**Background**

A university mechatronics course wants a robot that teaches pneumatics, steering and control in one exercise. It is a piston-driven maze robot that carries its compressed air in a turf tire. The students fill it with an ordinary tire pump and send it through a maze on a level, hard indoor floor.

**Goals**

- Drive by air alone. Cover 15 m on one fill at 0.3 m/s or more on average.
- Find its own way by heading and distance, without wall marks or remote control. Distance steps: 100 mm or finer.
- Pass 500 mm wide passages, turn within a 1 m circle and go under a 550 mm high bridge.
- Stay upright in its tightest turn at its own full speed.
- Stop within 1 m once its electric power is switched off.

**Constraints**

- Air tank, from the course kit: tire 13 x 5.00-6 on its rim, 330 mm across and 104 mm thick, rated 40 psi, stem thread 0.305 x 32. Its pressure must not pass that rating, however it is pumped.
- Cylinder, from the course kit: 16 mm bore, 75 mm stroke, body 141 mm long, nose M10 x 1, rod and ports M5.
- Electric supply: 12 V, for at least 4 hours of class.
- Mass: 7 kg at most, as one student carries it.
- Volume: one a year.
- Cost: at most 150 euros for bought parts beyond the kit.
- Maker: a student workshop for wood, plastic and small metal parts. There is no money for moulds or dies, and students assemble and repair the robot with hand tools.

## Design

**A heavy tire on small wheels**

The tire with its rim weighs about 2.6 kg, nearly half of the 5.5 kg I estimate for the robot, so its place comes first. Standing on an upper deck it would reach 344 + 330 = 674 mm, too high for the bridge. Standing on the lower deck it would take the centre plane, which I want for the cylinder. So it lies flat on an upper deck, and its top is at 448 mm. The stem points down through a 170 mm opening.

The lower deck is 295 mm across, inside the tire's outline. Its underside is at 70 mm, so that 64 mm wheels turn beneath it. Four 28 mm posts leave 250 mm between the decks for cylinder, air fittings, wiring and hands. The price is a centre of mass about 255 mm up.

With wheels 77 mm either side, the robot tips at 77/255 x 9.81 = 3.0 m/s² sideways. A single steered front wheel would be simpler, but it narrows the support at the centre of mass to about 34 mm, or 1.3 m/s². I expect 0.55 m/s at full lock on a 225 mm radius, which is also 1.3 m/s². So I use two front wheels.

The decks are routed 12 mm sheet, MDF below and plywood above, and the posts are beech dowel sawn to a stop. Steel decks of 3 mm would add about 1.7 kg and break the 7 kg limit. Recesses 2 mm deep locate the posts, and one wood screw holds each end.

**Turning a push into forward travel**

At 36 psi the piston gives 0.248 N/mm² x 201 mm² = 50 N. The plainest drive is a foot that pushes on the floor. The cylinder has to slope, because flat under the deck it would run through the steering. At 25 degrees a foot needs a friction coefficient of 1/tan 25 = 2.1, and it slips.

So the rod pushes a rack. A rack running over the axle's gear would drive the robot backward. Under the gear its pitch line would pass 13 mm above the floor below the axle, with 17 mm of rack still beyond it. An idler between rack and axle gear reverses the motion instead.

The axle gear has 27 teeth of module 1.25, so one stroke gives 75 x 32/16.9 = 142 mm. With 18 teeth the same piston speed would bring 0.83 m/s at full lock, or 3.0 m/s², and the robot would be at its tipping point. With the relief valve wide open the piston gives 55 N, and the push at the floor is (55 - 15) x 16.9/32 = 21 N, or 3.8 m/s² before friction. It rears up at about 107/255 x 9.81 = 4.1 m/s². That gap is too small for an estimated mass and centre of mass, so both have to be measured and the start tested at 36 psi, the most that can stand in the tank.

Each rear wheel is driven through its own one-way clutch bearing. It coasts while the rod returns, and the outer wheel overruns in a turn, so no differential is needed. With the relief valve wide open at 40 psi the axle carries 40 N x 16.9 mm = 0.68 N m. One clutch bears 2.5 N m.

Pushing the robot backward locks both clutches. I allow 34 N at the tires for that, which is 65 N at the teeth. With a form factor of 0.3 the stress is 65/(10 x 1.25 x 0.3) = 17 MPa. Solid PLA and PETG bear about 40 MPa once, along their layers, so the cost limit decides against cut metal gears. Each stroke's 40 N gives 11 MPa, and how many strokes the teeth last has to be tested. Rack and axle gear are PLA and the idler is PETG.

**Keeping the rack's side load off the rod**

The teeth lie 9.5 mm below the rod's axis. If the rack were screwed to the rod, 40 N there would put 0.38 N m into piston and rod bush. So the rack carries a 7 mm profile rail, 110 mm long, through a fixed carriage. With the rod drawn in, the moments on the carriage are about 0.54 N m from the teeth and 15 N x 20.5 mm = 0.31 N m from the spring. Being pushed backward raises the sum to about 1.2 N m, a quarter of the carriage's rating.

The rod only pushes. Its two locked nuts float in a T-slot, with 0.8 mm of play all round and 0.3 mm along. The cylinder's own caps are the end stops. An extension spring beside the barrel brings everything home with 15 N, rising to 24 N at full stroke.

The printed PETG rack guide holds the carriage and bolts under the deck across the slot. The axle runs in two 608 bearings in printed blocks. Axle and countershaft are turned from stainless 303, as printed shafts would bend and wear in the bearings.

At full stroke the rail's end stands 22 mm behind the tire, where it could strike a hand, and the rack's end is 11.8 mm above the floor. So a printed PETG hood closes in their travel on every side but the front. It reaches 28 mm behind the tire. Its bottom is 2.5 mm thick and passes 1.8 mm under the rack, which leaves 7.5 mm above the floor. Two tapping screws hold it under the deck.

**Steering under a low deck**

With 190 mm of wheelbase and 45 degrees on the inner wheel, the turning centre lies at most 241 mm from the centre line. The tire's edge then sweeps hypot(241, 107) + 166 = 430 mm.

Each front wheel has a printed knuckle on an M5 kingpin, 31 mm from the wheel's middle. A tenth of the 30 N front load as drag at 31 mm asks for 0.09 N m. A standard servo gives 0.6 N m steadily and 1.8 N m at stall. It sits upside down in the deck's window and works a drag link, and a tie rod joins the knuckles. The kingpins carry the weight, so the servo's bearings don't. The right lock is 45 degrees on the inner wheel and the left lock 40, for the sake of the distance steps. Stops meet at 48 degrees, before the linkage reaches its dead point.

At one robot a year, everything of free shape under the deck is filament printed. Bearing seats and eyes are then reamed or drilled in jigs, which puts accuracy only where it is used. The spring's anchor is laser-cut and bent, since a thin printed hook would creep.

**Air and current**

A clip-on chuck takes air from the stem through 6 mm tube to two tees, one with a fill valve and one with a 36 psi relief valve. Both are tied to a post, which takes the pump's push. A 3/2 solenoid valve, closed at rest, feeds the cylinder. A 0.6 mm orifice in the cylinder's fitting sets the pace out and brakes the return.

The tank holds about 4.1 litres. From 32 psi down to 22 psi, near the valve's lowest working pressure, it gives 0.69 x 4.1 = 2.8 litre-bar. I estimate that a pulse of 0.3 s lets 36 cm³ of free air through the orifice, and the tube before it vents another 8 cm³, so I count on about 64 strokes.

A 12 V, 3 Ah pack feeds a small driver board, which needs one fuse for the servo's converter and one for coil and controller. These fuses and the coil's transistor and diode aren't in the model yet, and must be added to the board before release. The pack's plug has three poles and the converter's two, so they can't be swapped. A compass gives the heading. Three magnets on the left hub pass a reed switch, one pulse each 64π/3 = 67 mm. Controller and breadboard are stock items with loose jumpers, which keeps cost down and lets students rewire.

**Building and opening it**

Posts go on first, while the deck's underside is free, then servo, converter and front axle. The rack, already in its carriage and guide, enters the slot from below. The cylinder is set down 15 mm to the side and slides over, so that the rod's nuts enter the T-slot. Its mount is tightened once the rod floats at both ends of the stroke. Spring, rear axle, hood, valve and electrics follow, then upper deck, tire and hoses. For service, unclip the chuck, cut one of the four cable ties that form the loop round tire and deck, lift the tire off and take out four screws, and the upper deck comes off.

**Check against the brief**

- Air drive, 15 m: to be tested. At 64 strokes it needs 234 mm each; the stroke gives 142 mm and coasting must give the rest. I estimate 15 to 20 m.
- 0.3 m/s: to be tested. I estimate 0.43 m/s, but only 0.31 with stiff seals.
- Distance steps: met at 67 mm when driving straight, and by estimate at 96 mm at full left lock. There the left wheel is the inner one, and at 45 degrees a pulse would stand for 67 x 225/148 = 102 mm of the robot's middle. So the controller ends the left lock at 40 degrees: on a radius of about 258 mm the pulse is 67 x 258/181 = 96 mm. That radius has still to be measured. It must be 234 mm or more, as 67 x 234/157 = 100 mm.
- Finding its own way: to be tested. The compass must be calibrated with the magnets in place.
- 500 mm passage: met, 333 mm wide.
- 1 m circle: met, 0.86 m, and 0.93 m at the shorter left lock, with the turning centre at most 190/tan 40° + 51 = 277 mm out. The hood's corner stays well inside, at hypot(277 + 30, 86) = 319 mm from that centre.
- 550 mm bridge: met, 498 mm over the cable ties' tails.
- Upright in the tightest turn: 1.3 against 3.0 m/s², to be tested. Overfilled and with very free seals it comes close to tipping. So the controller must cut the air pulses short above 0.6 m/s, or 1.6 m/s² there. The code for this has still to be written, and then tested at 36 psi, the most that the relief valve lets stand in the tank.
- Stop within 1 m: to be tested. From 0.5 m/s against 1.1 N of drag it rolls 0.5² x 5.5/2.2 = 0.6 m, and from 0.6 m/s 0.9 m. There is no brake.
- Tank pressure: missed in one case. At the fill valve a tire pump is held in check, as the relief valve opens at 36 psi and is wide open by 40. With the chuck off and the pump on the stem itself, nothing relieves the tank. A tee locked to the stem must carry a tire valve for the chuck and a second 36 psi relief valve, which guards the tank with the chuck off too. How it locks and seals on the stem, and where chuck and hose then go, has to be worked out. The flow of both relief valves has to be tested against the pump's, and the second adds cost.
- 4 hours at 12 V: met, 36 Wh/5 W = 7 h.
- 7 kg: met, about 5.5 kg by estimate.
- 150 euros: not costed. Printed gears, skate wheels and stock electronics serve it, but every bought part beyond the kit must be priced before release.

Two weak spots remain. The spring's 15 N at home is little above the 13.5 N of drag I fear at worst. The drag has to be measured on the built drive, and if the rod stops short of home, a stronger spring must go in. The hood is only 7.5 mm above the floor, so this robot is for smooth floors only.

**A tank still open to overpumping**

The stem's relief valve isn't yet in the model that follows. It holds up the robot's release, and so do the driver board's missing parts, the prices still to be found and the test of the speed limit.

design.py (build123d, millimetres) builds the pieces and their assembly, and ends with product, the parts list, where each made piece names the folder of its shop programs. Its other words: bodies: what moves as one, the first standing still; joins: how the copies of a body hold; joints: a tree, each at 0 in the pose drawn; holds_by: the pair that keeps a setting, or hand, or load; stops: copies that meet at the end of a range; loops: pins that close a linkage; couples: gears, screws, belts and cables; followers: pushed along until they touch; rolls: how it runs on the floor; springs: their two ends; cables: drawn only; order: each copy with the way it comes from, and how far; show: about six seconds of the product at work; along: threaded on before the wire is fixed; yearly: how many are made in a year; spec: the ratings, loads, sizes and flows of such a product; drives: what moves each axis. Part 1 of 4:

FILE: design.py
"""Piston-driven maze robot with a turf tire as its air tank. It drives toward -y; +x is its left side."""
from math import acos, asin, atan2, cos, degrees, hypot, pi, radians, sin, sqrt, tan

from build123d import *


# ---------------------------------------------------------------- decks and posts
DECK_Z = 70  # floor to the lower deck's underside
DECK_T = 12
TOP = DECK_Z + DECK_T
LOWER_D = 295
UPPER_D = 300
UPPER_OPENING = 170  # lets the stem and chuck through
POST_D = 28
POST_L = 254
POST_CIRCLE = 224
POST_ANGLES = (45, 135, 225, 315)
POST_SEAT = 2  # recess that locates each end of a post
POST_SEAT_D = POST_D + 0.4
POST_SCREW_D, POST_SCREW_L = 5, 50
POST_PILOT, POST_PILOT_DEPTH = 3.5, 44
UPPER_Z = TOP + POST_L - 2 * POST_SEAT
UPPER_TOP = UPPER_Z + DECK_T
CORNER_R = 3.5  # inside corners of routed openings
CLEAR = {2: 2.4, 3: 3.4, 4: 4.5, 5: 5.5}  # clearance holes by thread
SINK = {4: 9.2, 5: 10.4}  # countersinks by thread
TAPPING_D, TAPPING_PILOT = 2.9, 2.1
TIE_HOLE = 4.5
WASHERS = {2: (2.2, 5, 0.3), 3: (3.2, 7, 0.5), 4: (4.3, 9, 0.8)}  # ISO 7089: bore, outside, thickness
WIRE_HOLE, WIRE_SINK, WIRE_HOLE_AT = 6, 8, (36, 54)  # for the reed switch's lead, both mouths broken
LEAD_CLIP_Y = 66  # holds that lead away from rack and spring
P_CLIP_D, P_CLIP_W, P_CLIP_T, P_CLIP_REACH, P_CLIP_END, P_CLIP_HOLE = 3, 10, 1.2, 9.5, 14.5, 4.4

# ---------------------------------------------------------------- tire, 13 x 5.00-6 on a 6 inch rim
TIRE_R, TIRE_HALF = 165, 52
TIRE_Z = UPPER_TOP + TIRE_HALF
CROWN_R, SHOULDER_ANGLE = 65, 45
TREAD_PITCHES = 32
TREAD_PITCH = 360 / TREAD_PITCHES
TREAD_COLUMNS = ((((-29, -9.5), (-6, 6), (9.5, 29)), 32.5, (14, 25, 37), 1), (((-38, -23), (-19.5, -0.6), (0.6, 19.5), (23, 38)), 40.5, (14, 27, 35, 43), -1))  # blocks, shoulder lug, nibs, hand
BLOCK_W, BLOCK_ZIG = 11, 1.4
NIB_D, NIB_H = 2.4, 0.9
FLASH = ((159.5, -0.5), (164.5, 0), (159.5, 0.5))  # the mould's parting line round the crown
LUG_END = (130, 50.7)  # where the shoulder lugs run out into the sidewall
SIDEWALL_RINGS = ((114, 51.6), (101, 48.3))
SIDEWALL_NIBS = ((108, 50.6), (93, 44.8))
CARCASS = ((160.5, 0), (156.5, 22), (148.5, 36.5), (139.5, 45.3), (130, 50.2), (119, TIRE_HALF), (109, 50.9), (100, 48), (92, 44.5), (86, 40.5))
LINING = ((155.5, 0), (151.5, 21), (144, 33.5), (133, 42.5), (119, 47), (100, 43), (88, 35), (81, 26))
TUBE_WALL = 1.2  # inner tube
RIM_R, RIM_HALF, RIM_T = 86, 42, 1.5
BEAD_R, BEAD_TOP, BEAD_FOOT = 76, 38, 22
WELL_R, WELL_TOP_R, WELL_TOP = 64, 68, 18
DISH_R, DISH_STEP = 46, 2
HUB_D, HUB_HALF, HUB_BORE, HUB_FOOT = 38, 41, 35, 8
HUB_AXLE = 16  # 5/8 inch flanged bearings, unused
STEM_AZIMUTH, STEM_LEAN = 125, 35
STEM_ROOT = (70, -18)
STEM_D, STEM_L, STEM_BORE = 7.7, 38, 4  # tire valve thread 0.305 x 32

# ---------------------------------------------------------------- cable ties and tape
STRAP_W, STRAP_T = 4.8, 1.3
SMALL_STRAP_W, SMALL_STRAP_T = 3.6, 1.2
TIE_HEAD, PAWL_BITE = (8, 8, 6), 0.2
CHAIN_AZIMUTH = 25
CHAIN_HEADS = (-55, 92)  # along the top run
CHAIN_SHOULDER_HEAD = 7  # inward from the shoulder's edge
CHAIN_LOW_HEAD = 17  # under the deck
CHAIN_TAILS = (56, 47, 46, 42)  # out of the shoulder head, the two top heads and the head under the deck
TAPE_T, TAPE_W = 0.2, 24
TAPE_HEIGHTS = (105, 162)  # bands on the front left post, above the deck
LEAD_TAPE_HEIGHT, LEAD_TAPE_W, LEAD_TAPE_SLANT = 126, 34, 32

# ---------------------------------------------------------------- cylinder CJ2B16-75A, the long type with air cushions; s runs along the rod from the rear face, n square to it and upward
SLOPE = 25
CYLINDER_AT = (-121.5, TOP + 76)  # y, z of the rear face
CYLINDER_ROLL = 22
BORE, STROKE, BARREL_D = 16, 75, 17.3
CAP_D, CAP_FLATS = 20, 18.3
REAR_CAP_END, FRONT_CAP_START, CYLINDER_L = 20, 120, 141
SPIGOT = 4
PISTON_L = FRONT_CAP_START - REAR_CAP_END - 2 * SPIGOT - STROKE
PORT_S, VENT_S = 6.5, 133.5
NEEDLE_IN, NEEDLE_D, NEEDLE_ANGLE = 4, 4, -45  # each cushion's sunk screw, from its cap's inner end
CRIMP_W, CRIMP_DEPTH = 2, 0.25
NOSE_D, NOSE_L, NOSE_NUT = 10, 8, (14, 4)  # M10 x 1
ROD_D, ROD_END, ROD_THREAD = 5, 169, 15  # M5
FITTING_H, FITTING_AF, FITTING_D, FITTING_THREAD = 13, 10, 9.6, 5
ORIFICE = 0.6  # in the fitting: it meters the air in and out, so it sets the robot's pace and brakes the piston's return
SPRING_D, SPRING_WIRE = 7, 0.8
SPRING_FREE, SPRING_RATE, SPRING_TENSION = 125, 0.118, 4  # between the hooks; 15 N drawn in, 24 N at full stroke
HOOK_D, HOOK_CONE = 4.6, 3  # the end coils taper to small loops, which bear 1100 MPa at full stroke
HOOK_SEATS = (0.5, 2)  # along the rod, to each loop's middle from the anchor's rim and from the stud's eye
ANCHOR_W, ANCHOR_T, ANCHOR_HOLE = 9, 1.2, 5.2  # the spring's tab under the fitting
ANCHOR_FOOT, ANCHOR_BEND_R, ANCHOR_ANGLE, ANCHOR_ARM = 6.2, 1.2, 60, 10
ANCHOR_EYE, ANCHOR_RIM = 2.4, 1.6

# ---------------------------------------------------------------- cylinder mount
SLEEVE_START, SLEEVE_D, SLEEVE_PLAY = 110, 25, 0.4
SLEEVE_GABLE = 27  # the roof's pitch, so that it prints without support inside
SLEEVE_VENT = 5  # over the cylinder's open front port
SPRING_ROOM = 10  # a shallow channel along the sleeve
NOSE_PLATE = 4
FOOT_T = 4
FOOT_FRONT, FOOT_WAIST, FOOT_REAR = -46, -14, 9
FOOT_HALF, FOOT_REAR_HALF = 19, 24
MOUNT_BOLTS = [(side * x, y) for side in (1, -1) for x, y in ((13.5, -34), (19, 1))]
WALL_T, SPINE_W = 4, 6
MOUNT_WALLS = ((FOOT_FRONT, 22, 32), (-26, 15, 24))  # y, height at the edge, height at the cylinder

# ---------------------------------------------------------------- rack drive and rear axle
MODULE, PRESSURE_ANGLE, BACKLASH = 1.25, 20, 0.4
IDLER_TEETH, GEAR_TEETH = 20, 27
IDLER_R, GEAR_R = MODULE * IDLER_TEETH / 2, MODULE * GEAR_TEETH / 2
GEAR_CENTRES = IDLER_R + GEAR_R + 0.1
RACK_W, RACK_BACK, RACK_PITCH_N = 12, 7.5, -9.5
RACK_START, RACK_END = 150, 254
RACK_STEP, FIRST_TOOTH, RACK_TEETH = pi * MODULE, RACK_START + 2, 23
JAM_NUT_AF, JAM_NUT_T, ROD_TIP = 8, 2.5, 0.5
JAM_NUTS = [ROD_END - ROD_TIP - k * JAM_NUT_T for k in (2, 1)]  # locked on each other, they are the head that lies in the rack's T-slot
FLOAT, FLOAT_END = 0.8, 0.3  # the floating joint's play: all round the rod and its nuts, and along the rod
RAIL_W, RAIL_H, RAIL_WAIST, RAIL_EDGE = 7, 4.8, 5.8, 0.2  # miniature profile rail MGN7 on the rack's back
RAIL_TRACK = (2.2, 2.8, 3.3, 3.9)  # heights of a ball track's corners
RAIL_L, RAIL_PITCH, RAIL_COUNT = 110, 15, 7
RAIL_HOLE, RAIL_HEAD, RAIL_SINK = 2.4, 4.2, 2.3
RAIL_INSERT, RAIL_SCREW_L, RAIL_SHOULDER = (2, 3), 6, 0.8
CARRIAGE_W, CARRIAGE_L, CARRIAGE_BLOCK, CARRIAGE_CAP_STEP = 17, 30.8, 21.8, 0.3  # MGN7H; it stands still and takes the moments of teeth and spring
CARRIAGE_S, CARRIAGE_LOW, CARRIAGE_TOP = RACK_START + (RAIL_L + STROKE) / 2, RACK_BACK + 1.5, RACK_BACK + 8
CARRIAGE_HOLES, CARRIAGE_THREAD, CARRIAGE_SCREW_L = (12, 13), (2, 2.5), 8  # across and along; thread and its depth
M2_HEAD = 3.8  # ISO 4762
STUD_S, STUD_X = 237.5, 20.5  # the eye of the stud that the spring pulls on
STUD_D, STUD_L, STUD_THREAD, STUD_FLAT, STUD_EYE, STUD_TIP = 4, 20, 14, 1.6, 2, 2.5
STUD_BOSS_D, STUD_BOSS_X, STUD_INSERT = 10, 10, (4, 8)
RACK_SIDE = RACK_W / 2 + 1  # the slot's edge and the idler's flange stand clear of the rack
SADDLE_W, SADDLE_T, SADDLE_PLAY = 24, 5.7, 0.4  # the part of the rack guide that straddles the carriage
SADDLE_FROM, SADDLE_TO, SADDLE_LOW = 231, 262, 11
SADDLE_SIDE = SADDLE_W / 2 + 1
SLOT_FRONT, SLOT_STEP, SLOT_END = 9, 100, 119  # y
RACK_SLOT = ((-RACK_SIDE, SLOT_FRONT), (8, SLOT_FRONT), (8, 26), (21.5, 38), (24.5, 80), (24.5, SLOT_STEP), (SADDLE_SIDE, SLOT_STEP), (SADDLE_SIDE, SLOT_END),
             (-SADDLE_SIDE, SLOT_END), (-SADDLE_SIDE, 86), (-RACK_SIDE, 78))
WHEEL_D, WHEEL_W, CORE_D = 64, 24, 42
WHEEL_HOLES, WHEEL_HOLE_R, WHEEL_HOLE_D = 6, 16, 6.1
WHEEL_SEAM = 0.2
AXLE_Y, AXLE_Z = 107, WHEEL_D / 2
SLIP = 0.02  # a shaft is this much under its bearings' bore
AXLE_D, AXLE_THREAD_D = 10, 8
JOURNAL_D = AXLE_THREAD_D - SLIP
SHOULDER_X, AXLE_HALF = 38, 101
AXLE_THREAD, AXLE_PITCH = 12.5, 1.25  # M8
AXLE_CHAMFER, EDGE_BREAK, SPACER_EDGE = 0.9, 0.4, 0.2
CENTRE_D = 3  # 60 degree centre holes
CENTRE_DEPTH = CENTRE_D / 2 / tan(radians(30))
B608, CLUTCH = (8, 22, 7), (8, 22, 9)  # bore, outside, width
F688, F695 = (8, 16, 5), (5, 13, 4)
FLANGE_T = 1  # a bearing's flange, thick and proud
TIGHT = 0.06  # a seat in plastic is reamed or bored this much under its bearing; a flange, shoulder or key carries the load
END_PLAY = 0.3  # along a printed piece that turns between steel faces
SPACER_D, SPACER_BORE, SPACER_L = 12, 8.2, WHEEL_W - 2 * B608[2]
SHIM_T = 1
CLUTCH_X = SHOULDER_X + B608[2] + SPACER_L
DRIVE_HUB_D, DRIVE_HUB_T = 44, CLUTCH[2] + SHIM_T
REAR_WHEEL_X = CLUTCH_X + DRIVE_HUB_T + WHEEL_W / 2
KEY, KEY_L, KEY_SEAT, KEY_EDGE = 2, 8, 1.2, 0.2  # DIN 6885 A 2 x 2 x 8
KEY_X = CLUTCH_X + CLUTCH[2] / 2
CLUTCH_KEYWAYS = (1, 0.6)  # depth in the inner and the outer ring
HUB_KEY_R, HUB_KEY_ANGLE, KEY_PLAY = CLUTCH[1] / 2 - CLUTCH_KEYWAYS[1], 90, 0.2
HUB_INSERT, HUB_SCREW_L = (3, 6), 30
DOG_D, DOG_L = WHEEL_HOLE_D - 0.3, 6  # three dogs in the wheel's holes carry the torque; the screws only hold the hub to it
MAGNET, MAGNET_PLAY = (4, 2), 0.3  # in the left hub, far from the compass, all with the north pole outward
IDLER_FLANGE_D, IDLER_FLANGE_T = 32, 2.4
IDLER_FROM, IDLER_TO = -18, RACK_SIDE + IDLER_FLANGE_T
GEAR_W, GEAR_HUB_D, GEAR_HUB_L, GEAR_BORE = 10, 17.6, 10, AXLE_D + 0.1
PIN_D, PIN_L = 3, 16
PIN_X = IDLER_FROM - GEAR_HUB_L / 2
SHAFT_D, SHAFT_HOLE, SHAFT_SEAT = F688[0] - SLIP, F688[0] + 0.1, 7
SHAFT_HALF = SHOULDER_X + SHAFT_SEAT - 0.2
CLIP_GROOVE, CLIP_D, CLIP_T = 7, 14, 0.9  # DIN 6799
GROOVE_W = 1
GROOVES = (IDLER_FROM - FLANGE_T - END_PLAY / 2 - GROOVE_W, IDLER_TO + FLANGE_T + END_PLAY / 2)  # x of each groove's lower wall
BLOCK_T, BLOCK_BOSS_R, BLOCK_SHAFT_R = 14, 16, 10
BLOCK_SCREWS = (82, 113)  # y
BLOCK_END = 8
BLOCK_INSERT = (4, 8)
DECK_SCREW_L = 25
REED_D, REED_L, REED_ANGLE, REED_GAP = 4, 19, 70, 2
GUIDE_W, GUIDE_T, GUIDE_GAP = 58, 6.4, 1  # its foot, and the room round the rail
GUIDE_BOLT, GUIDE_END = (22, 131), 139
HOOD_HALF, HOOD_T, HOOD_FOOT, HOOD_LOW = 30, 2.5, 4, 7.5  # closes in rack and rail behind the deck; its bottom passes 1.8 under the rack's end
HOOD_FRONT, HOOD_BEND, HOOD_END = 141, 155, 193  # y
HOOD_SCREW, HOOD_TAB = (46.5, 131), 5.5  # clear of the battery's tie

# ---------------------------------------------------------------- steering
KINGPIN_X, KINGPIN_Y, KINGPIN_L = 51, -83, 70
BRACKET_BOLT = (68.5, -39.5)
BRACKET_BOLT_L = 30
BRACKET_T, BRACKET_BOSS_D, BRACKET_END_R = 4, 20, 8
BRACKET_NOSE = (9, 1)  # bears on the inner ring alone
KNUCKLE_LOW, KNUCKLE_TOP, KNUCKLE_R = 29, 53, 10
STUB = 31  # kingpin to the middle of the wheel
STUB_FACE = STUB - WHEEL_W / 2 - SHIM_T
STUB_BOLT_L = 35
STUB_INSERT, STUB_BOSS_D, STUB_BOSS_L = (8, 8), 16, 10
KING_SPACER_D, KING_SPACER_BORE = 8, 5.5
KING_PILOT, KING_SEAT = KING_SPACER_D + 0.3, 4.5  # the knuckle's waist keeps the spacer in line with the kingpin
KING_SEATS = {"upper": F695[1] - TIGHT, "lower": F695[1] + 0.05}  # the upper bearing is pressed to its flange; the lower slides onto the spacer and is bonded there
KING_SPACER_L = KNUCKLE_TOP - KNUCKLE_LOW - 2 * (F695[2] - FLANGE_T) + END_PLAY
KINGPIN_Z = KNUCKLE_LOW - FLANGE_T - END_PLAY  # the face that its head bears on
ARM_L, ARM_LEAN, ARM_T, ARM_R, ARM_HOLE = 22, 12, 11, 5, 3.1
ARM_LOW = KNUCKLE_TOP - ARM_T
LOCK = 45
LEFT_LOCK = 40  # less, as the magnets are on the left hub and a pulse may stand for 100 at most
STOP_LOCK = 48  # there the knuckles' lugs meet the brackets, 21 short of the linkage's dead point
STOP_FACES, STOP_INNER, STOP_R, STOP_LOW = (200, 250), 11.5, 19, 46  # the post that hangs from the left bracket
LUG_ARC, LUG_T = 50, 10
SERVO_Y = -57
SERVO_L, SERVO_W, SERVO_AX = 40.4, 20, 10.1  # standard servo
SERVO_EARS, SERVO_EAR_T, SERVO_HOLES, SERVO_HOLE_D = 54.5, 2.5, (49.5, 10), 4.4
SERVO_UP, SERVO_DOWN, SERVO_BOSS, SERVO_SPLINE = 10, 26.7, 1.6, 3.8
SERVO_BAND = (-18, -2)  # the red aluminium middle
SERVO_MID = SERVO_AX - SERVO_L / 2
SERVO_PLAY, SERVO_CORNER_R = 0.5, 1.8  # the deck's window
SERVO_SCREW_L = 13
SPLINE_D = 5.9  # 25 teeth
HORN_L, HORN_Z, HORN_T = 24, 65, 3.5
BUSH, PIVOT_WASHER = (3.2, 6, 6), (3.2, 9, 0.8)  # bore, outside and length
PIVOT_BOLT_L = {"left": 30, "right": 25, "horn": 16}
LINK_W, LINK_EYE_R, LINK_HOLE, LINK_PLAY = 7, 6, 6.1, 0.2
LINK_T = BUSH[2] - 2 * LINK_PLAY

# ---------------------------------------------------------------- valve 3V210-08 and air line
VALVE_AT, VALVE_TURN = (80.5, 37), 3
VALVE_W, VALVE_L, VALVE_H = 33, 40, 22
VALVE_CAP, PILOT_L, PLATE_T = 6, 26, 2
CAP_GRIP, CAP_SCREW_L = 3, 8
BUTTON_D, BUTTON_SEAT, CORE_TUBE_D = 6, 4, 9
COIL_L, COIL_X = 30, (-11, 18)
COIL_NUT, NUT_THREAD = (18, 8), 5
PLUG_L, PLUG_SCREW_L, GLAND_X, GLAND_D = 26, 30, 35.5, 14
G14, G18, PORT_DEPTH = 13.16, 9.73, 8
PORT_P, PORT_R, GALLERY = 8, -10, 4
SPOOL_D, SPOOL_SHIFT = 9, 7
VALVE_FITTING_H = 9
VALVE_TIE_Y, VALVE_TIE_X = -23, 34.6
AIR_D, AIR_BORE = 6, 4
COLLAR_D, COLLAR_SEAT = 8, 3
TEE_HALF, TEE_D, TEE_GRIP, TEE_BRANCH = 19, 11.5, 13, 25
TEE_POST, TEE_AZIMUTH, TEE_TIE_Z = 1, -10, 12.25  # both tees are tied to the rear right post, which takes the push of a pump
RELIEF_Z, FILL_Z = 180, 235
PULL_RING_D, PULL_RING_WIRE, PULL_RING_AT = 12, 1, 39.5
CHUCK_D, CHUCK_FROM, CHUCK_L, CHUCK_PORT = 16, 27, 28, 17  # along the stem

# ---------------------------------------------------------------- electrics
PITCH, PIN, PIN_DEPTH = 2.54, 0.64, 6
CONTACT_GAP = 0.58  # the contacts spring apart round a pin
PLUG_W, PLUG_H = 2.3, 12
SERVO_PLUG_L = 17
JACK_D, JACK_PIN, JACK_L, JACK_ROOT = 5.5, 2.1, 9, 6  # DC barrel plug 5.5 x 2.1
BREADBOARD_AT, BREADBOARD = (-111, 3), (55, 83, 9)
ROWS = 30
STRIP_W, STRIP_H, STRIP_Z = 1.6, 5, 1.5  # contacts inside the breadboard
COLUMNS = {name: (k - 5.5 + 2 * (k > 4)) * PITCH for k, name in enumerate("abcdefghij")}
RAILS = {"logic+": -9.5 * PITCH, "logic-": -8.5 * PITCH, "fused+": 8.5 * PITCH, "fused-": 9.5 * PITCH}
DRIVER = (17.8, 40, 1.6)
XH_AT = {"pack": 16, "converter": -15.3}  # y of the two keyed sockets on it
XH_POLES = {"pack": 3, "converter": 2}  # the pack's plug is too wide for the converter's socket, so the two can't be swapped
XH_PITCH, XH_END, XH_W, XH_H, XH_OFF, XH_WALL, XH_TAIL, XH_PLUG_H = 2.5, 2.45, 5.75, 7, -0.525, 0.8, 3.4, 9.8  # JST XH
XH_KEY_W, XH_FLOOR = 1, 2
DRIVER_ROW, DRIVER_SPAN, HEADER_PINS, HEADER_HOLE = 5, 5 * PITCH, 4, 1
COMPASS, COMPASS_ROW, COMPASS_PINS = (14, 23, 1.2), 19, 9  # its first four pins: SCL, SDA, 0 V, 5 V
UNO_AT, UNO = (-82, 56), (68.6, 53.3, 1.6)  # Arduino Uno outline
UNO_HOLES = ((14, 2.54), (66, 7.62), (66, 35.56))
USB, USB_AT = (7.4, 9, 3.3), (2.7, 38)  # USB-C; 18 are free before its mouth, for an angled plug
UNO_LIFT, UNO_SCREW_L, SOCKET_H = 5, 16, 8.5
UNO_SOCKETS = {"power": (27.94, 2.54, 8), "analog": (50.8, 2.54, 6), "high": (18.8, 50.8, 10), "low": (45.72, 50.8, 8)}
BATTERY_AT, BATTERY_TURN, BATTERY = (10, 101), -8, (100, 64, 25)
BATTERY_PAD, PAD, PADS = 2, (16, 48), ((-28, 102), (32.5, 102))  # hook-and-loop strips between the screw heads
BATTERY_TIE_X, BATTERY_JACK_Y, BATTERY_SWITCH_Y = 23, 18, -12
CONVERTER_AT, CONVERTER, CONVERTER_CAP = (-10.5, -81), (29, 26, 18), 2.5
COIN_AT, COIN_D, COIN_T = (15, -87), 21, 0.8
TOOL_AT, TOOL_TURN, TOOL = (-38, -120.5), -22, (99, 16, 7)

UP = (Align.CENTER, Align.CENTER, Align.MIN)
DOWN = (Align.CENTER, Align.CENTER, Align.MAX)


# ================================================================ places worked out from the sizes
def polar(r, angle, about=(0, 0)):
    return about[0] + r * cos(radians(angle)), about[1] + r * sin(radians(angle))


def heading(a, b):
    return degrees(atan2(b[1] - a[1], b[0] - a[0]))


def span(a, b):
    return hypot(b[0] - a[0], b[1] - a[1])


def crank_angle(pivot, arm, other, link, side):
    """Heading of an arm about pivot whose end lies one link from other."""
    d = span(pivot, other)
    return heading(pivot, other) + side * degrees(acos((arm**2 + d**2 - link**2) / (2 * arm * d)))


def on_rod(s, n=0):
    """y and z of a point of the cylinder's frame."""
    return polar(n, 90 - SLOPE, polar(s, -SLOPE, CYLINDER_AT))


def point(place, *xyz):
    return (place * Pos(*xyz)).position


def way(place, *xyz):
    return point(place, *xyz) - place.position


def across(x, y, z, side=1, turn=0):
    """A place whose z runs along the robot's x axis."""
    return Location(Plane(origin=(x, y, z), x_dir=(0, *polar(1, turn)), z_dir=(side, 0, 0)))


POSTS = [polar(POST_CIRCLE / 2, a) for a in POST_ANGLES]
AXLE = (AXLE_Y, AXLE_Z)
AXLE_S, AXLE_N = polar(span(CYLINDER_AT, AXLE), heading(CYLINDER_AT, AXLE) + SLOPE)
IDLER_N = RACK_PITCH_N - IDLER_R
IDLER_S = AXLE_S - sqrt(GEAR_CENTRES**2 - (AXLE_N - IDLER_N) ** 2)
IDLER = on_rod(IDLER_S, IDLER_N)
RAIL_SCREWS = [RACK_START + RAIL_L / 2 + (k - (RAIL_COUNT - 1) / 2) * RAIL_PITCH for k in range(RAIL_COUNT)]  # s
CARRIAGE_SCREWS = [(i * CARRIAGE_HOLES[0] / 2, CARRIAGE_S + j * CARRIAGE_HOLES[1] / 2) for i in (-1, 1) for j in (-1, 1)]  # x, s
SADDLE_TOP = CARRIAGE_TOP + SADDLE_T
IDLER_PHASE = 90 - SLOPE - degrees((FIRST_TOOTH + RACK_STEP / 2 - IDLER_S) % RACK_STEP / IDLER_R)
GEAR_PHASE = heading(IDLER, AXLE) + 180 + 180 / GEAR_TEETH - (IDLER_PHASE - heading(IDLER, AXLE)) * IDLER_TEETH / GEAR_TEETH
REED = polar(WHEEL_HOLE_R, REED_ANGLE, AXLE)
GUIDE_LOW = DECK_Z - GUIDE_T

KINGPINS = {1: (KINGPIN_X, KINGPIN_Y), -1: (-KINGPIN_X, KINGPIN_Y)}
SERVO = (0, SERVO_Y)
ARM_EYE = polar(ARM_L, 90 + ARM_LEAN)  # on the left knuckle


def arm_end(side, steer):
    return polar(ARM_L, 90 + side * ARM_LEAN + steer, KINGPINS[side])


TIE_ROD_L = round(span(arm_end(1, 0), arm_end(-1, 0)), 1)
DRAG_LINK_L = round(span(polar(HORN_L, -90, SERVO), arm_end(1, 0)), 1)
OUTER_LOCK, OUTER_LEFT, OUTER_STOP = (crank_angle(KINGPINS[-1], ARM_L, arm_end(1, a), TIE_ROD_L, 1) - 90 + ARM_LEAN for a in (LOCK, LEFT_LOCK, STOP_LOCK))
STEER = {1: LEFT_LOCK, -1: OUTER_LEFT}  # drawn at full left lock
HORN_LEFT, HORN_AHEAD, HORN_RIGHT = (crank_angle(SERVO, HORN_L, arm_end(1, a), DRAG_LINK_L, -1) for a in (LEFT_LOCK, 0, -OUTER_LOCK))
HORN_END = polar(HORN_L, HORN_LEFT, SERVO)

FLIP = Rot(180, 0, 0)
ALONG_X, ALONG_Y = Rot(0, 90, 0), Rot(-90, 0, 0)
ROD_FRAME = Pos(0, *CYLINDER_AT) * Rot(-SLOPE, 0, 0)
CYLINDER = ROD_FRAME * Rot(0, CYLINDER_ROLL, 0)
ANCHOR = CYLINDER * Pos(0, PORT_S, CAP_FLATS / 2)
REAR_FITTING = ANCHOR * Pos(0, 0, ANCHOR_T)
VALVE = Pos(*VALVE_AT, TOP) * Rot(0, 0, VALVE_TURN)
FITTING_A = VALVE * Pos(VALVE_W / 2, 0, VALVE_H / 2) * ALONG_X
FITTING_P = VALVE * Pos(-VALVE_W / 2, PORT_P, VALVE_H / 2) * Rot(0, -90, 0)
EXHAUST = VALVE * Pos(-VALVE_W / 2, PORT_R, VALVE_H / 2) * Rot(0, -90, 0)
PILOT_END = -VALVE_L / 2 - PILOT_L
COIL_END = PILOT_END - PLATE_T - COIL_L
TIRE = Pos(0, 0, TIRE_Z) * Rot(0, 0, STEM_AZIMUTH)
STEM = Pos(STEM_ROOT[0], 0, STEM_ROOT[1]) * Rot(0, 180 + STEM_LEAN, 0)
CHUCK = TIRE * STEM * Pos(0, 0, CHUCK_FROM)
TEE_OFF = (POST_D + TEE_D) / 2
RELIEF_TEE, FILL_TEE = (Pos(*POSTS[TEE_POST], z) * Rot(0, 0, TEE_AZIMUTH) * Pos(TEE_OFF, 0, 0) for z in (RELIEF_Z, FILL_Z))
BATTERY_PLACE = Pos(*BATTERY_AT, TOP + BATTERY_PAD) * Rot(0, 0, BATTERY_TURN)
UNO_PLACE = Pos(*UNO_AT, TOP + UNO_LIFT) * Rot(0, 0, -90)
SERVO_PLACE = Pos(*SERVO, TOP + SERVO_EAR_T) * FLIP
SERVO_SCREWS = [(SERVO_MID + i * SERVO_HOLES[0] / 2, SERVO_Y + j * SERVO_HOLES[1] / 2) for i in (-1, 1) for j in (-1, 1)]
UNO_SCREWS = [tuple(point(UNO_PLACE, x, y, 0))[:2] for x, y in UNO_HOLES]
STRAP_SEAT = sqrt(TIE_HOLE**2 - SMALL_STRAP_W**2) / 2  # a taut strap lies this far off its hole's centre
TIE_HOLES = [tuple(point(VALVE, x, VALVE_TIE_Y, 0))[:2] for x in (-VALVE_W / 2 - STRAP_SEAT, VALVE_TIE_X + STRAP_SEAT)]
TIE_HOLES += [tuple(point(BATTERY_PLACE, BATTERY_TIE_X, side * (BATTERY[1] / 2 + STRAP_SEAT), 0))[:2] for side in (-1, 1)]
BRACKET_BOLTS = [(side * BRACKET_BOLT[0], BRACKET_BOLT[1]) for side in (1, -1)]
BLOCK_BOLTS = [(side * (SHOULDER_X + BLOCK_T / 2), y) for side in (1, -1) for y in BLOCK_SCREWS]
GUIDE_BOLTS = [(side * GUIDE_BOLT[0], GUIDE_BOLT[1]) for side in (1, -1)]
HOOD_SCREWS = [(side * HOOD_SCREW[0], HOOD_SCREW[1]) for side in (1, -1)]
LEAD_CLIP = Pos(WIRE_HOLE_AT[0], LEAD_CLIP_Y, DECK_Z) * FLIP
LEAD_CLIP_SCREW = (WIRE_HOLE_AT[0] + P_CLIP_REACH, LEAD_CLIP_Y)
HUB_SCREWS, DOGS = ([polar(WHEEL_HOLE_R, 360 * k / WHEEL_HOLES) for k in range(start, WHEEL_HOLES, 2)] for start in (1, 0))
MAGNETS = DOGS
SERVO_WINDOW = [(SERVO_MID + i * (SERVO_L + SERVO_PLAY) / 2, SERVO_Y + j * (SERVO_W + SERVO_PLAY) / 2) for i, j in ((-1, -1), (1, -1), (1, 1), (-1, 1))]
HOOK_R = (HOOK_D - SPRING_WIRE) / 2
ANCHOR_AXIS = Axis((0, ANCHOR_FOOT, ANCHOR_T + ANCHOR_BEND_R), (1, 0, 0))
ANCHOR_RISE = Pos(ANCHOR_AXIS.position) * Rot(ANCHOR_ANGLE, 0, 0) * Pos(0, 0, -ANCHOR_AXIS.position.Z)  # the arm's underside, from the end of the bend
SPRING_FROM = point(ANCHOR * ANCHOR_RISE, 0, ANCHOR_ARM - ANCHOR_RIM / 2, ANCHOR_T / 2) + way(ROD_FRAME, 0, HOOK_SEATS[0], 0)
SPRING_TO = point(ROD_FRAME, STUD_X, STUD_S - HOOK_SEATS[1], 0)
SPRING_L = (SPRING_TO - SPRING_FROM).length


def spring_line(out):
    """z runs along the spring while the rod is so far out."""
    along = SPRING_TO + way(ROD_FRAME, 0, out, 0) - SPRING_FROM
    return Location(Plane(origin=SPRING_FROM, z_dir=along, x_dir=along.cross(way(ANCHOR, 1, 0, 0))))


def row_y(row):
    return (row - (ROWS - 1) / 2) * PITCH


def tie_point(column, row):
    """Mouth of a breadboard hole."""
    return Vector(BREADBOARD_AT[0] + {**COLUMNS, **RAILS}[column], BREADBOARD_AT[1] + row_y(row), TOP + BREADBOARD[2])


def uno_pin(socket, k):
    """Mouth of a contact of the controller."""
    x, y, _ = UNO_SOCKETS[socket]
    return point(UNO_PLACE, x + k * PITCH, y, UNO[2] + SOCKET_H)


# ================================================================ shared features
def outline(points, radius=0, plane=Plane.XY):
    """A closed outline, its corners rounded."""
    with BuildSketch(plane) as sketch:
        Polygon(*points, align=None)
        if radius:
            fillet(sketch.vertices(), radius)
    return sketch.sketch


def turned(*profile, along=Axis.Z):
    """A body of revolution from (radius, height) corners."""
    with BuildPart() as body:
        with BuildSketch(Plane.XZ if along == Axis.Z else Plane.XY):
            Polygon(*profile, align=None)
        revolve(axis=along)
    return body.part


def ring(bore, outside, length):
    return turned((bore / 2, 0), (outside / 2, 0), (outside / 2, length), (bore / 2, length))


def lever(a, ra, b, rb):
    """Two circles and the web between their tangents."""
    lean = degrees(acos((ra - rb) / span(a, b)))
    left, right = heading(a, b) + lean, heading(a, b) - lean
    with BuildSketch() as sketch:
        with BuildLine():
            ThreePointArc(polar(ra, left, a), polar(-ra, heading(a, b), a), polar(ra, right, a))
            Line(polar(ra, right, a), polar(rb, right, b))
            ThreePointArc(polar(rb, right, b), polar(rb, heading(a, b), b), polar(rb, left, b))
            Line(polar(rb, left, b), polar(ra, left, a))
        make_face()
    return sketch.sketch


def sector(inner, outer, start, end):
    """Part of a ring, between two angles."""
    with BuildSketch() as sketch:
        with BuildLine():
            for r, angle in ((inner, start), (outer, end)):
                CenterArc((0, 0), r, start, end - start)
                Line(polar(inner, angle), polar(outer, angle))
        make_face()
    return sketch.sketch


def hexagon(flats, low, high):
    """A hexagon with turned corners."""
    corner, edge = flats / sqrt(3), flats * 0.06
    with BuildPart() as body:
        with BuildSketch(Plane.XY.offset(low)):
            RegularPolygon(flats / 2, 6, major_radius=False)
        extrude(amount=high - low)
        add(turned((0, low), (flats * 0.49, low), (corner + 0.1, low + edge), (corner + 0.1, high - edge), (flats * 0.49, high), (0, high)), mode=Mode.INTERSECT)
    return body.part


def gear_outline(teeth):
    """Involute teeth, the first along x."""
    pitch_r = MODULE * teeth / 2
    base_r, tip_r, root_r = pitch_r * cos(radians(PRESSURE_ANGLE)), pitch_r + MODULE, pitch_r - 1.25 * MODULE

    def half(r):
        roll, at_pitch = acos(min(base_r / r, 1)), radians(PRESSURE_ANGLE)
        return degrees((pi * MODULE - BACKLASH) / (4 * pitch_r) + tan(at_pitch) - at_pitch - tan(roll) + roll)

    radii = [base_r + (tip_r - base_r) * f for f in (0, 0.2, 0.55, 1)]
    with BuildSketch() as sketch:
        with BuildLine():
            for k in range(teeth):
                mid, gap = 360 * k / teeth, 360 / teeth
                for side in (-1, 1):
                    Line(polar(root_r, mid + side * half(base_r)), polar(base_r, mid + side * half(base_r)))
                    Spline(*[polar(r, mid + side * half(r)) for r in radii])
                ThreePointArc(polar(tip_r, mid - half(tip_r)), polar(tip_r, mid), polar(tip_r, mid + half(tip_r)))
                ThreePointArc(polar(root_r, mid + half(base_r)), polar(root_r, mid + gap / 2), polar(root_r, mid + gap - half(base_r)))
        make_face()
    return sketch.sketch


def lead_in(d, size=0.4):
    """Cone that breaks the mouth of a bore at z = 0; the bore lies toward +z."""
    return turned((0, 0), (d / 2 + size, 0), (d / 2, size), (0, size))


# ================================================================ made pieces: frame
def make_lower_deck():
    with BuildPart() as deck:
        Cylinder(LOWER_D / 2, DECK_T, align=UP)
        extrude(outline(RACK_SLOT, CORNER_R), DECK_T, dir=(0, 0, 1), mode=Mode.SUBTRACT)  # rack, spring and rack guide pass here
        extrude(outline(SERVO_WINDOW, SERVO_CORNER_R), DECK_T, dir=(0, 0, 1), mode=Mode.SUBTRACT)
        with Locations(Plane.XY.offset(DECK_T)):
            with Locations(*POSTS):
                Hole(POST_SEAT_D / 2, POST_SEAT)
            with Locations(*KINGPINS.values(), *BRACKET_BOLTS):
                Hole(CLEAR[5] / 2)
            with Locations(*MOUNT_BOLTS, *TIE_HOLES):
                Hole(CLEAR[4] / 2)
            with Locations(*BLOCK_BOLTS, *GUIDE_BOLTS):
                CounterSinkHole(CLEAR[4] / 2, SINK[4] / 2, counter_sink_angle=90)
            with Locations(*SERVO_SCREWS, *UNO_SCREWS, LEAD_CLIP_SCREW, *HOOD_SCREWS):
                Hole(TAPPING_PILOT / 2)
        with Locations(Pos(*WIRE_HOLE_AT, DECK_T), Pos(*WIRE_HOLE_AT) * FLIP):
            CounterSinkHole(WIRE_HOLE / 2, WIRE_SINK / 2, counter_sink_angle=90)
        with Locations(*[Pos(*p) * FLIP for p in POSTS]):
            CounterSinkHole(CLEAR[5] / 2, SINK[5] / 2, counter_sink_angle=90)
    return deck.part


def make_upper_deck():
    with BuildPart() as deck:
        with BuildSketch():
            Circle(UPPER_D / 2)
            Circle(UPPER_OPENING / 2, mode=Mode.SUBTRACT)
        extrude(amount=DECK_T)
        with Locations(*[Pos(*p) * FLIP for p in POSTS]):
            Hole(POST_SEAT_D / 2, POST_SEAT)
        with Locations(*[(*p, DECK_T) for p in POSTS]):
            CounterSinkHole(CLEAR[5] / 2, SINK[5] / 2, counter_sink_angle=90)
    return deck.part


def make_post():
    with BuildPart() as post:
        Cylinder(POST_D / 2, POST_L, align=UP)
        with Locations((0, 0, 0), (0, 0, POST_L - POST_PILOT_DEPTH)):
            Cylinder(POST_PILOT / 2, POST_PILOT_DEPTH, align=UP, mode=Mode.SUBTRACT)
    return post.part


# ================================================================ made pieces: drive
def cap_section(grow=0):
    """The cylinder's caps: round, with four flats."""
    with BuildSketch() as sketch:
        Circle((CAP_D + grow) / 2)
        Rectangle(CAP_FLATS + grow, CAP_FLATS + grow, mode=Mode.INTERSECT)
    return sketch.sketch


def gable(d):
    """A ridge on the top of a circle about the cylinder's axis, from the sleeve's start."""
    r, corners = d / 2, (-90 - SLEEVE_GABLE, -90 + SLEEVE_GABLE)
    plane = Plane(Pos(0, 0, -TOP) * ROD_FRAME * ALONG_Y * Pos(0, 0, SLEEVE_START))
    return outline(((0, 0), polar(r, corners[0]), (0, -r / cos(radians(SLEEVE_GABLE))), polar(r, corners[1])), plane=plane)


def make_cylinder_mount():
    axis = Pos(0, 0, -TOP) * CYLINDER * ALONG_Y
    half = ((FOOT_HALF, FOOT_FRONT), (FOOT_HALF, FOOT_WAIST), (FOOT_REAR_HALF, FOOT_WAIST + 8), (FOOT_REAR_HALF, FOOT_REAR))
    spine_end = on_rod(CYLINDER_L + NOSE_PLATE, -SLEEVE_D / 2)[0]
    with BuildPart() as mount:
        extrude(outline([*half, *[(-x, y) for x, y in half[::-1]]], 2), FOOT_T, dir=(0, 0, 1))
        for y, edge, middle in MOUNT_WALLS:
            wall = ((-FOOT_HALF + 1, 0), (FOOT_HALF - 1, 0), (FOOT_HALF - 1, edge), (8, middle), (-8, middle), (-FOOT_HALF + 1, edge))
            extrude(outline(wall, plane=Plane.XZ.offset(-y)), WALL_T, dir=(0, 1, 0))
        spine = ((FOOT_FRONT, 0), (spine_end, 0), (spine_end, 10), (FOOT_FRONT, MOUNT_WALLS[0][2]))
        extrude(outline(spine, plane=Plane.YZ), SPINE_W / 2, both=True)
        extrude(gable(SLEEVE_D - 0.1), CYLINDER_L + NOSE_PLATE - SLEEVE_START)
        with Locations(axis * Pos(0, 0, SLEEVE_START)):
            Cylinder(SLEEVE_D / 2, CYLINDER_L + NOSE_PLATE - SLEEVE_START, align=UP)
            Cylinder(CAP_D / 2 + 0.5, SLEEVE_START, align=DOWN, mode=Mode.SUBTRACT)  # room for the barrel, and for the front cap on its way in
        with BuildSketch(Plane(axis * Pos(0, 0, SLEEVE_START))):
            add(cap_section(SLEEVE_PLAY))  # its flats clock the cylinder
        extrude(amount=CYLINDER_L - SLEEVE_START, mode=Mode.SUBTRACT)
        extrude(gable(CAP_D + SLEEVE_PLAY + 0.1), CYLINDER_L - SLEEVE_START, mode=Mode.SUBTRACT)
        with Locations(axis * Pos(0, 0, CYLINDER_L)):
            Cylinder(NOSE_D / 2 + 0.2, NOSE_PLATE, align=UP, mode=Mode.SUBTRACT)
        with Locations(Pos(0, 0, -TOP) * CYLINDER * Pos(0, VENT_S, 0)):
            Cylinder(SLEEVE_VENT / 2, SLEEVE_D, align=UP, mode=Mode.SUBTRACT)
        with Locations(Pos(0, 0, -TOP) * spring_line(STROKE / 2)):
            Cylinder(SPRING_ROOM / 2, SPRING_L, align=UP, mode=Mode.SUBTRACT)
        with Locations(*MOUNT_BOLTS):
            Cylinder(CLEAR[4] / 2, FOOT_T, align=UP, mode=Mode.SUBTRACT)
    return mount.part


def make_spring_anchor():
    """A bent tab that the rear fitting clamps to the cylinder; the spring hooks into the eye of its arm."""
    r = ANCHOR_W / 2
    with BuildPart() as tab:
        with BuildSketch():
            Circle(r)
            Rectangle(ANCHOR_W, ANCHOR_FOOT, align=(Align.CENTER, Align.MIN))
            Circle(ANCHOR_HOLE / 2, mode=Mode.SUBTRACT)
        extrude(amount=ANCHOR_T)
        revolve(tab.faces().filter_by(Plane.XZ).sort_by(Axis.Y)[-1], ANCHOR_AXIS, ANCHOR_ANGLE)
        with BuildSketch(Plane(ANCHOR_RISE)):
            Rectangle(ANCHOR_W, ANCHOR_ARM - r, align=(Align.CENTER, Align.MIN))
            with Locations((0, ANCHOR_ARM - r)):
                Circle(r)
            with Locations((0, ANCHOR_ARM - ANCHOR_RIM - ANCHOR_EYE / 2)):
                Circle(ANCHOR_EYE / 2, mode=Mode.SUBTRACT)
        extrude(amount=ANCHOR_T)
    return tab.part


def make_rack():
    """In the cylinder's frame, with the rod drawn in."""
    slant = tan(radians(PRESSURE_ANGLE))
    root, tip, half = RACK_PITCH_N + 1.25 * MODULE, RACK_PITCH_N - MODULE, (RACK_STEP - BACKLASH) / 4
    centres = [FIRST_TOOTH + k * RACK_STEP for k in range(RACK_TEETH)]
    flank = ((-half - 1.25 * MODULE * slant, root), (-half + MODULE * slant, tip), (half - MODULE * slant, tip), (half + 1.25 * MODULE * slant, root))
    teeth = [(s + ds, n) for s in centres for ds, n in flank]
    back = [(RACK_END, root), (RACK_END, RACK_BACK), (RACK_START, RACK_BACK), (RACK_START, root)]
    neck, head, window = ROD_D / 2 + FLOAT, JAM_NUT_AF / sqrt(3) + FLOAT, JAM_NUTS[0] - FLOAT_END
    with BuildPart() as rack:
        extrude(outline(teeth + back, plane=Plane.YZ), RACK_W / 2, both=True)
        with BuildSketch(Plane.XZ.offset(-window)):  # the T-slot's neck, open to the side
            Circle(neck)
            Rectangle(RACK_W, 2 * neck, align=(Align.MIN, Align.CENTER))
        extrude(amount=window - RACK_START, mode=Mode.SUBTRACT)
        with Locations((0, (window + ROD_END) / 2)):
            Box(RACK_W, ROD_END - window, 2 * head, mode=Mode.SUBTRACT)  # the spring keeps its far wall on the rod's tip, with PTFE grease between
        mouth = rack.edges().group_by(Axis.X)[-1].filter_by_position(Axis.Y, RACK_START + 1, ROD_END + 1).filter_by_position(Axis.Z, -head - 1, head + 1)
        chamfer(mouth, EDGE_BREAK)
        with Locations(across(STUD_BOSS_X, STUD_S, 0)):
            Cylinder(STUD_BOSS_D / 2, STUD_BOSS_X, align=DOWN)  # carries the spring's stud
            Hole((STUD_INSERT[0] + 1) / 2, STUD_INSERT[1] + 2)
        with Locations((-RACK_W / 2, RACK_START, RACK_BACK)):
            Box((RACK_W - RAIL_W) / 2, RACK_END - RACK_START, RAIL_SHOULDER, align=Align.MIN)  # the rail lies against it
        with Locations(*[(0, s, RACK_BACK) for s in RAIL_SCREWS[1:]]):
            Hole((RAIL_INSERT[0] + 1) / 2, RAIL_INSERT[1] + 1)
        with Locations((0, RAIL_SCREWS[0], RACK_BACK)):
            Hole((RAIL_INSERT[0] + 1) / 2, RACK_BACK)  # through into the neck
    return rack.part


def make_idler():
    with BuildPart() as idler:
        extrude(gear_outline(IDLER_TEETH), RACK_SIDE - IDLER_FROM, dir=(0, 0, 1))
        with Locations((0, 0, RACK_SIDE - IDLER_FROM)):
            Cylinder(IDLER_FLANGE_D / 2, IDLER_FLANGE_T, align=UP)
        Hole((F688[1] - TIGHT) / 2)
        with Locations(Pos(), Pos(0, 0, IDLER_TO - IDLER_FROM) * FLIP):
            add(lead_in(F688[1] - TIGHT, 0.3), mode=Mode.SUBTRACT)
    return idler.part


def make_axle_gear():
    with BuildPart() as gear:
        extrude(gear_outline(GEAR_TEETH), GEAR_W, dir=(0, 0, 1))
        Cylinder(GEAR_HUB_D / 2, GEAR_W + GEAR_HUB_L, align=UP)
        Hole(GEAR_BORE / 2)
        with Locations(Pos(), Pos(0, 0, GEAR_W + GEAR_HUB_L) * FLIP):
            add(lead_in(GEAR_BORE), mode=Mode.SUBTRACT)
        with Locations(Pos(0, 0, GEAR_W + GEAR_HUB_L / 2) * ALONG_X):
            Cylinder(PIN_D / 2, 2 * GEAR_HUB_D, mode=Mode.SUBTRACT)
    return gear.part


def make_rear_axle():
    half = [(AXLE_D / 2, SHOULDER_X - EDGE_BREAK), (AXLE_D / 2 - EDGE_BREAK, SHOULDER_X), (JOURNAL_D / 2, SHOULDER_X), (JOURNAL_D / 2, AXLE_HALF - AXLE_CHAMFER),
            (JOURNAL_D / 2 - AXLE_CHAMFER, AXLE_HALF), (CENTRE_D / 2, AXLE_HALF), (0, AXLE_HALF - CENTRE_DEPTH)]
    with BuildPart() as axle:
        revolve(outline(half + [(r, -z) for r, z in half[::-1]], plane=Plane.XZ), Axis.Z)
        with Locations(Pos(0, 0, -PIN_X) * ALONG_X):
            Cylinder(PIN_D / 2, 2 * AXLE_D, mode=Mode.SUBTRACT)
        with BuildSketch(Plane.YZ.offset(JOURNAL_D / 2 - KEY_SEAT)):
            with GridLocations(0, 2 * KEY_X, 1, 2):
                SlotOverall(KEY_L, KEY, rotation=90)
        extrude(amount=KEY, mode=Mode.SUBTRACT)
    return axle.part

def make_drive_hub():
    """Keyed to a clutch's outer ring, dogged and screwed to a rear wheel; z = 0 looks at the axle block."""
    bore = CLUTCH[1] - TIGHT
    with BuildPart() as hub:
        Cylinder(DRIVE_HUB_D / 2, DRIVE_HUB_T, align=UP)
        chamfer(hub.edges().filter_by(GeomType.CIRCLE), EDGE_BREAK)
        with Locations((0, 0, DRIVE_HUB_T)):
            Hole(bore / 2)
            with Locations(*HUB_SCREWS):
                Hole((HUB_INSERT[0] + 1) / 2)
            with Locations(FLIP):
                add(lead_in(bore, 0.3), mode=Mode.SUBTRACT)
            with Locations(Rot(0, 0, HUB_KEY_ANGLE)):
                Box(HUB_KEY_R + KEY + KEY_PLAY / 2, KEY + KEY_PLAY, CLUTCH[2], align=(Align.MIN, Align.CENTER, Align.MAX), mode=Mode.SUBTRACT)
        with Locations(*[(*p, DRIVE_HUB_T) for p in DOGS]):
            Cylinder(DOG_D / 2, DOG_L, align=UP)
        chamfer(hub.edges().group_by(Axis.Z)[-1], 2 * EDGE_BREAK)
        with Locations(*MAGNETS):
            Cylinder((MAGNET[0] + MAGNET_PLAY) / 2, MAGNET[1], align=UP, mode=Mode.SUBTRACT)
    return hub.part


def make_countershaft():
    with BuildPart() as shaft:
        Cylinder(SHAFT_D / 2, 2 * SHAFT_HALF)
        chamfer(shaft.edges().filter_by(GeomType.CIRCLE), EDGE_BREAK)
        with Locations(*[(0, 0, z) for z in GROOVES]):
            add(ring(CLIP_GROOVE, SHAFT_D + 1, GROOVE_W), mode=Mode.SUBTRACT)
    return shaft.part


def axle_block(with_reed):
    """The left block; x from its inner face, y and z as in the robot."""
    front, rear = BLOCK_SCREWS[0] - BLOCK_END, BLOCK_SCREWS[1] + BLOCK_END
    with BuildPart() as block:
        with BuildSketch(Plane.YZ):
            add(lever(AXLE, BLOCK_BOSS_R, IDLER, BLOCK_SHAFT_R))
            add(outline((polar(BLOCK_SHAFT_R, 180, IDLER), AXLE, polar(BLOCK_BOSS_R, 0, AXLE), (rear, DECK_Z - 16), (rear, DECK_Z), (front, DECK_Z))))
        extrude(amount=BLOCK_T)
        with Locations(across(0, *AXLE)):
            Cylinder((B608[1] - TIGHT) / 2, B608[2], align=UP, mode=Mode.SUBTRACT)
            Cylinder(B608[1] / 2 - 2.5, BLOCK_T, align=UP, mode=Mode.SUBTRACT)
            add(lead_in(B608[1] - TIGHT), mode=Mode.SUBTRACT)
        with Locations(across(0, *IDLER)):
            Cylinder(SHAFT_HOLE / 2, SHAFT_SEAT, align=UP, mode=Mode.SUBTRACT)
            add(lead_in(SHAFT_HOLE), mode=Mode.SUBTRACT)
        with Locations(*[(BLOCK_T / 2, y, DECK_Z) for y in BLOCK_SCREWS]):
            Hole((BLOCK_INSERT[0] + 1) / 2, DECK_SCREW_L - DECK_T + 2)
        if with_reed:
            with Locations(across(0, *REED)):
                Cylinder(REED_D / 2 + 0.1, BLOCK_T, align=UP, mode=Mode.SUBTRACT)
    return block.part


def make_left_axle_block():
    return axle_block(True)


def make_right_axle_block():
    return mirror(axle_block(False), Plane.YZ)


def make_rack_guide():
    """A foot under the deck, across the slot, and a saddle in the slot that holds the carriage; y and z as in the robot."""
    heel = on_rod(SADDLE_TO, SADDLE_LOW)
    nose = on_rod(SADDLE_FROM, SADDLE_TOP)
    saddle = (nose, on_rod(SADDLE_FROM, SADDLE_LOW), heel, (heel[0] + DECK_Z - heel[1], DECK_Z), (nose[0] + (nose[1] - DECK_Z) / tan(radians(SLOPE)), DECK_Z))
    side = (CARRIAGE_W + SADDLE_PLAY) / 2
    pocket = ((side + 2 * EDGE_BREAK, SADDLE_LOW), (side, SADDLE_LOW + 2 * EDGE_BREAK), (side, CARRIAGE_TOP))
    with BuildPart() as guide:
        with Locations((0, SLOT_STEP, GUIDE_LOW)):
            Box(GUIDE_W, GUIDE_END - SLOT_STEP, GUIDE_T, align=(Align.CENTER, Align.MIN, Align.MIN))
        split(bisect_by=Plane(ROD_FRAME).offset(SADDLE_LOW))  # spring and stud pass below
        extrude(outline(saddle, plane=Plane.YZ), SADDLE_W / 2, both=True)
        pocket_end = Plane(ROD_FRAME * Pos(0, CARRIAGE_S + (CARRIAGE_L + SADDLE_PLAY) / 2, 0) * Rot(90, 0, 0))
        extrude(outline([*pocket, *[(-x, n) for x, n in pocket[::-1]]], plane=pocket_end), CARRIAGE_L, mode=Mode.SUBTRACT)
        with Locations(ROD_FRAME * Pos(0, CARRIAGE_S, RACK_BACK)):
            Box(RAIL_W + 2 * GUIDE_GAP, RAIL_L, RAIL_H + GUIDE_GAP, align=UP, mode=Mode.SUBTRACT)
        with Locations(*[ROD_FRAME * Pos(*p, SADDLE_TOP) for p in CARRIAGE_SCREWS]):
            Hole(CLEAR[2] / 2, SADDLE_T + 1)
        with Locations(*[(x, y, DECK_Z) for x, y in GUIDE_BOLTS]):
            Hole(CLEAR[4] / 2, GUIDE_T)
    return guide.part


def make_rail_hood():
    """A box behind the deck, open to the front, that rack and rail run into; y and z as in the robot."""
    def section(inset):
        slope = HOOD_BEND + DECK_Z - inset * sqrt(2)  # y + z along the roof, which falls at 45 degrees
        low, high, end = HOOD_LOW + inset, DECK_Z - inset, HOOD_END - inset
        return outline(((HOOD_FRONT, low), (end, low), (end, slope - end), (slope - high, high), (HOOD_FRONT, high)), plane=Plane.YZ)

    x, y = HOOD_SCREW
    half = ((x - HOOD_TAB, HOOD_FRONT), (x - HOOD_TAB, y - HOOD_TAB), (x + HOOD_TAB, y - HOOD_TAB), (x + HOOD_TAB, HOOD_FRONT + 8), (HOOD_HALF, HOOD_BEND))
    with BuildPart() as hood:
        extrude(section(0), HOOD_HALF, both=True)
        extrude(section(HOOD_T), HOOD_HALF - HOOD_T, both=True, mode=Mode.SUBTRACT)
        extrude(outline([*half, *[(-a, b) for a, b in half[::-1]]], plane=Plane.XY.offset(DECK_Z - HOOD_FOOT)), HOOD_FOOT, dir=(0, 0, 1))
        with Locations(*[(*p, DECK_Z) for p in HOOD_SCREWS]):
            Hole(CLEAR[3] / 2, HOOD_FOOT)
    return hood.part


def make_wheel_spacer():
    with BuildPart() as spacer:
        Cylinder(SPACER_D / 2, SPACER_L, align=UP)
        chamfer(spacer.edges().filter_by(GeomType.CIRCLE), SPACER_EDGE)
        Hole(SPACER_BORE / 2)
    return spacer.part


# ================================================================ made pieces: steering
def make_kingpin_spacer():
    with BuildPart() as spacer:
        Cylinder(KING_SPACER_D / 2, KING_SPACER_L, align=UP)
        chamfer(spacer.edges().filter_by(GeomType.CIRCLE), SPACER_EDGE)
        Hole(KING_SPACER_BORE / 2)
    return spacer.part


def make_left_kingpin_bracket():
    """On the kingpin's axis; z = 0 lies against the deck."""
    bolt = (BRACKET_BOLT[0] - KINGPIN_X, BRACKET_BOLT[1] - KINGPIN_Y)
    drop = DECK_Z - KNUCKLE_TOP - FLANGE_T
    with BuildPart() as bracket:
        extrude(lever((0, 0), BRACKET_BOSS_D / 2 + 4, bolt, BRACKET_END_R), BRACKET_T, dir=(0, 0, -1))
        Cylinder(BRACKET_BOSS_D / 2, drop - BRACKET_NOSE[1], align=DOWN)
        fillet(bracket.edges().filter_by(GeomType.CIRCLE).filter_by(lambda e: abs(e.radius - BRACKET_BOSS_D / 2) < 0.01).sort_by(Axis.Z)[-1], 1)
        Cylinder(BRACKET_NOSE[0] / 2, drop, align=DOWN)
        extrude(sector(BRACKET_BOSS_D / 2 - 1, STOP_R, *STOP_FACES), drop - BRACKET_NOSE[1], dir=(0, 0, -1))
        extrude(sector(STOP_INNER, STOP_R, *STOP_FACES), DECK_Z - STOP_LOW, dir=(0, 0, -1))  # the steering's stop, between the knuckle's lugs
        with Locations((0, 0), bolt):
            Hole(CLEAR[5] / 2 - 0.1, drop)
    return bracket.part


def make_right_kingpin_bracket():
    return mirror(make_left_kingpin_bracket(), Plane.YZ)


def make_left_knuckle():
    """On the kingpin's axis, steering straight ahead; z as in the robot."""
    with BuildPart() as knuckle:
        with BuildSketch(Plane.XY.offset(KNUCKLE_LOW)) as plan:
            Circle(KNUCKLE_R)
            Rectangle(STUB_FACE, 2 * KNUCKLE_R, align=(Align.MIN, Align.CENTER))
            fillet(plan.vertices().group_by(Axis.X)[-1], 1.5)
        extrude(amount=KNUCKLE_TOP - KNUCKLE_LOW)
        with BuildSketch(Plane.XY.offset(ARM_LOW)):
            add(lever((0, 0), KNUCKLE_R - 1, ARM_EYE, ARM_R))
        extrude(amount=ARM_T)
        with BuildSketch(Plane.XY.offset(KNUCKLE_TOP - LUG_T)) as lugs:
            for start in (STOP_FACES[0] - STOP_LOCK - LUG_ARC, STOP_FACES[1] + OUTER_STOP):
                add(sector(KNUCKLE_R - 2, STOP_R, start, start + LUG_ARC))  # one lug for each lock
            fillet(lugs.vertices(), 1)
        extrude(amount=LUG_T)
        with Locations(across(STUB_FACE, 0, AXLE_Z)):
            Cylinder(STUB_BOSS_D / 2, STUB_BOSS_L, align=DOWN)
            Hole((STUB_INSERT[0] + 1) / 2, STUB_INSERT[1] + 1)
        with Locations((0, 0, KNUCKLE_TOP)):
            Hole(KING_PILOT / 2)
            with Locations(ARM_EYE):
                Hole(ARM_HOLE / 2)
        for mouth, d in ((Pos(0, 0, KNUCKLE_TOP) * FLIP, KING_SEATS["upper"]), (Pos(0, 0, KNUCKLE_LOW), KING_SEATS["lower"])):
            with Locations(mouth):
                add(turned((0, 0), (d / 2, 0), (d / 2, KING_SEAT), (0, KING_SEAT + d / 2)), mode=Mode.SUBTRACT)
                add(lead_in(d, 0.3), mode=Mode.SUBTRACT)
    return knuckle.part


def make_right_knuckle():
    return mirror(make_left_knuckle(), Plane.YZ)
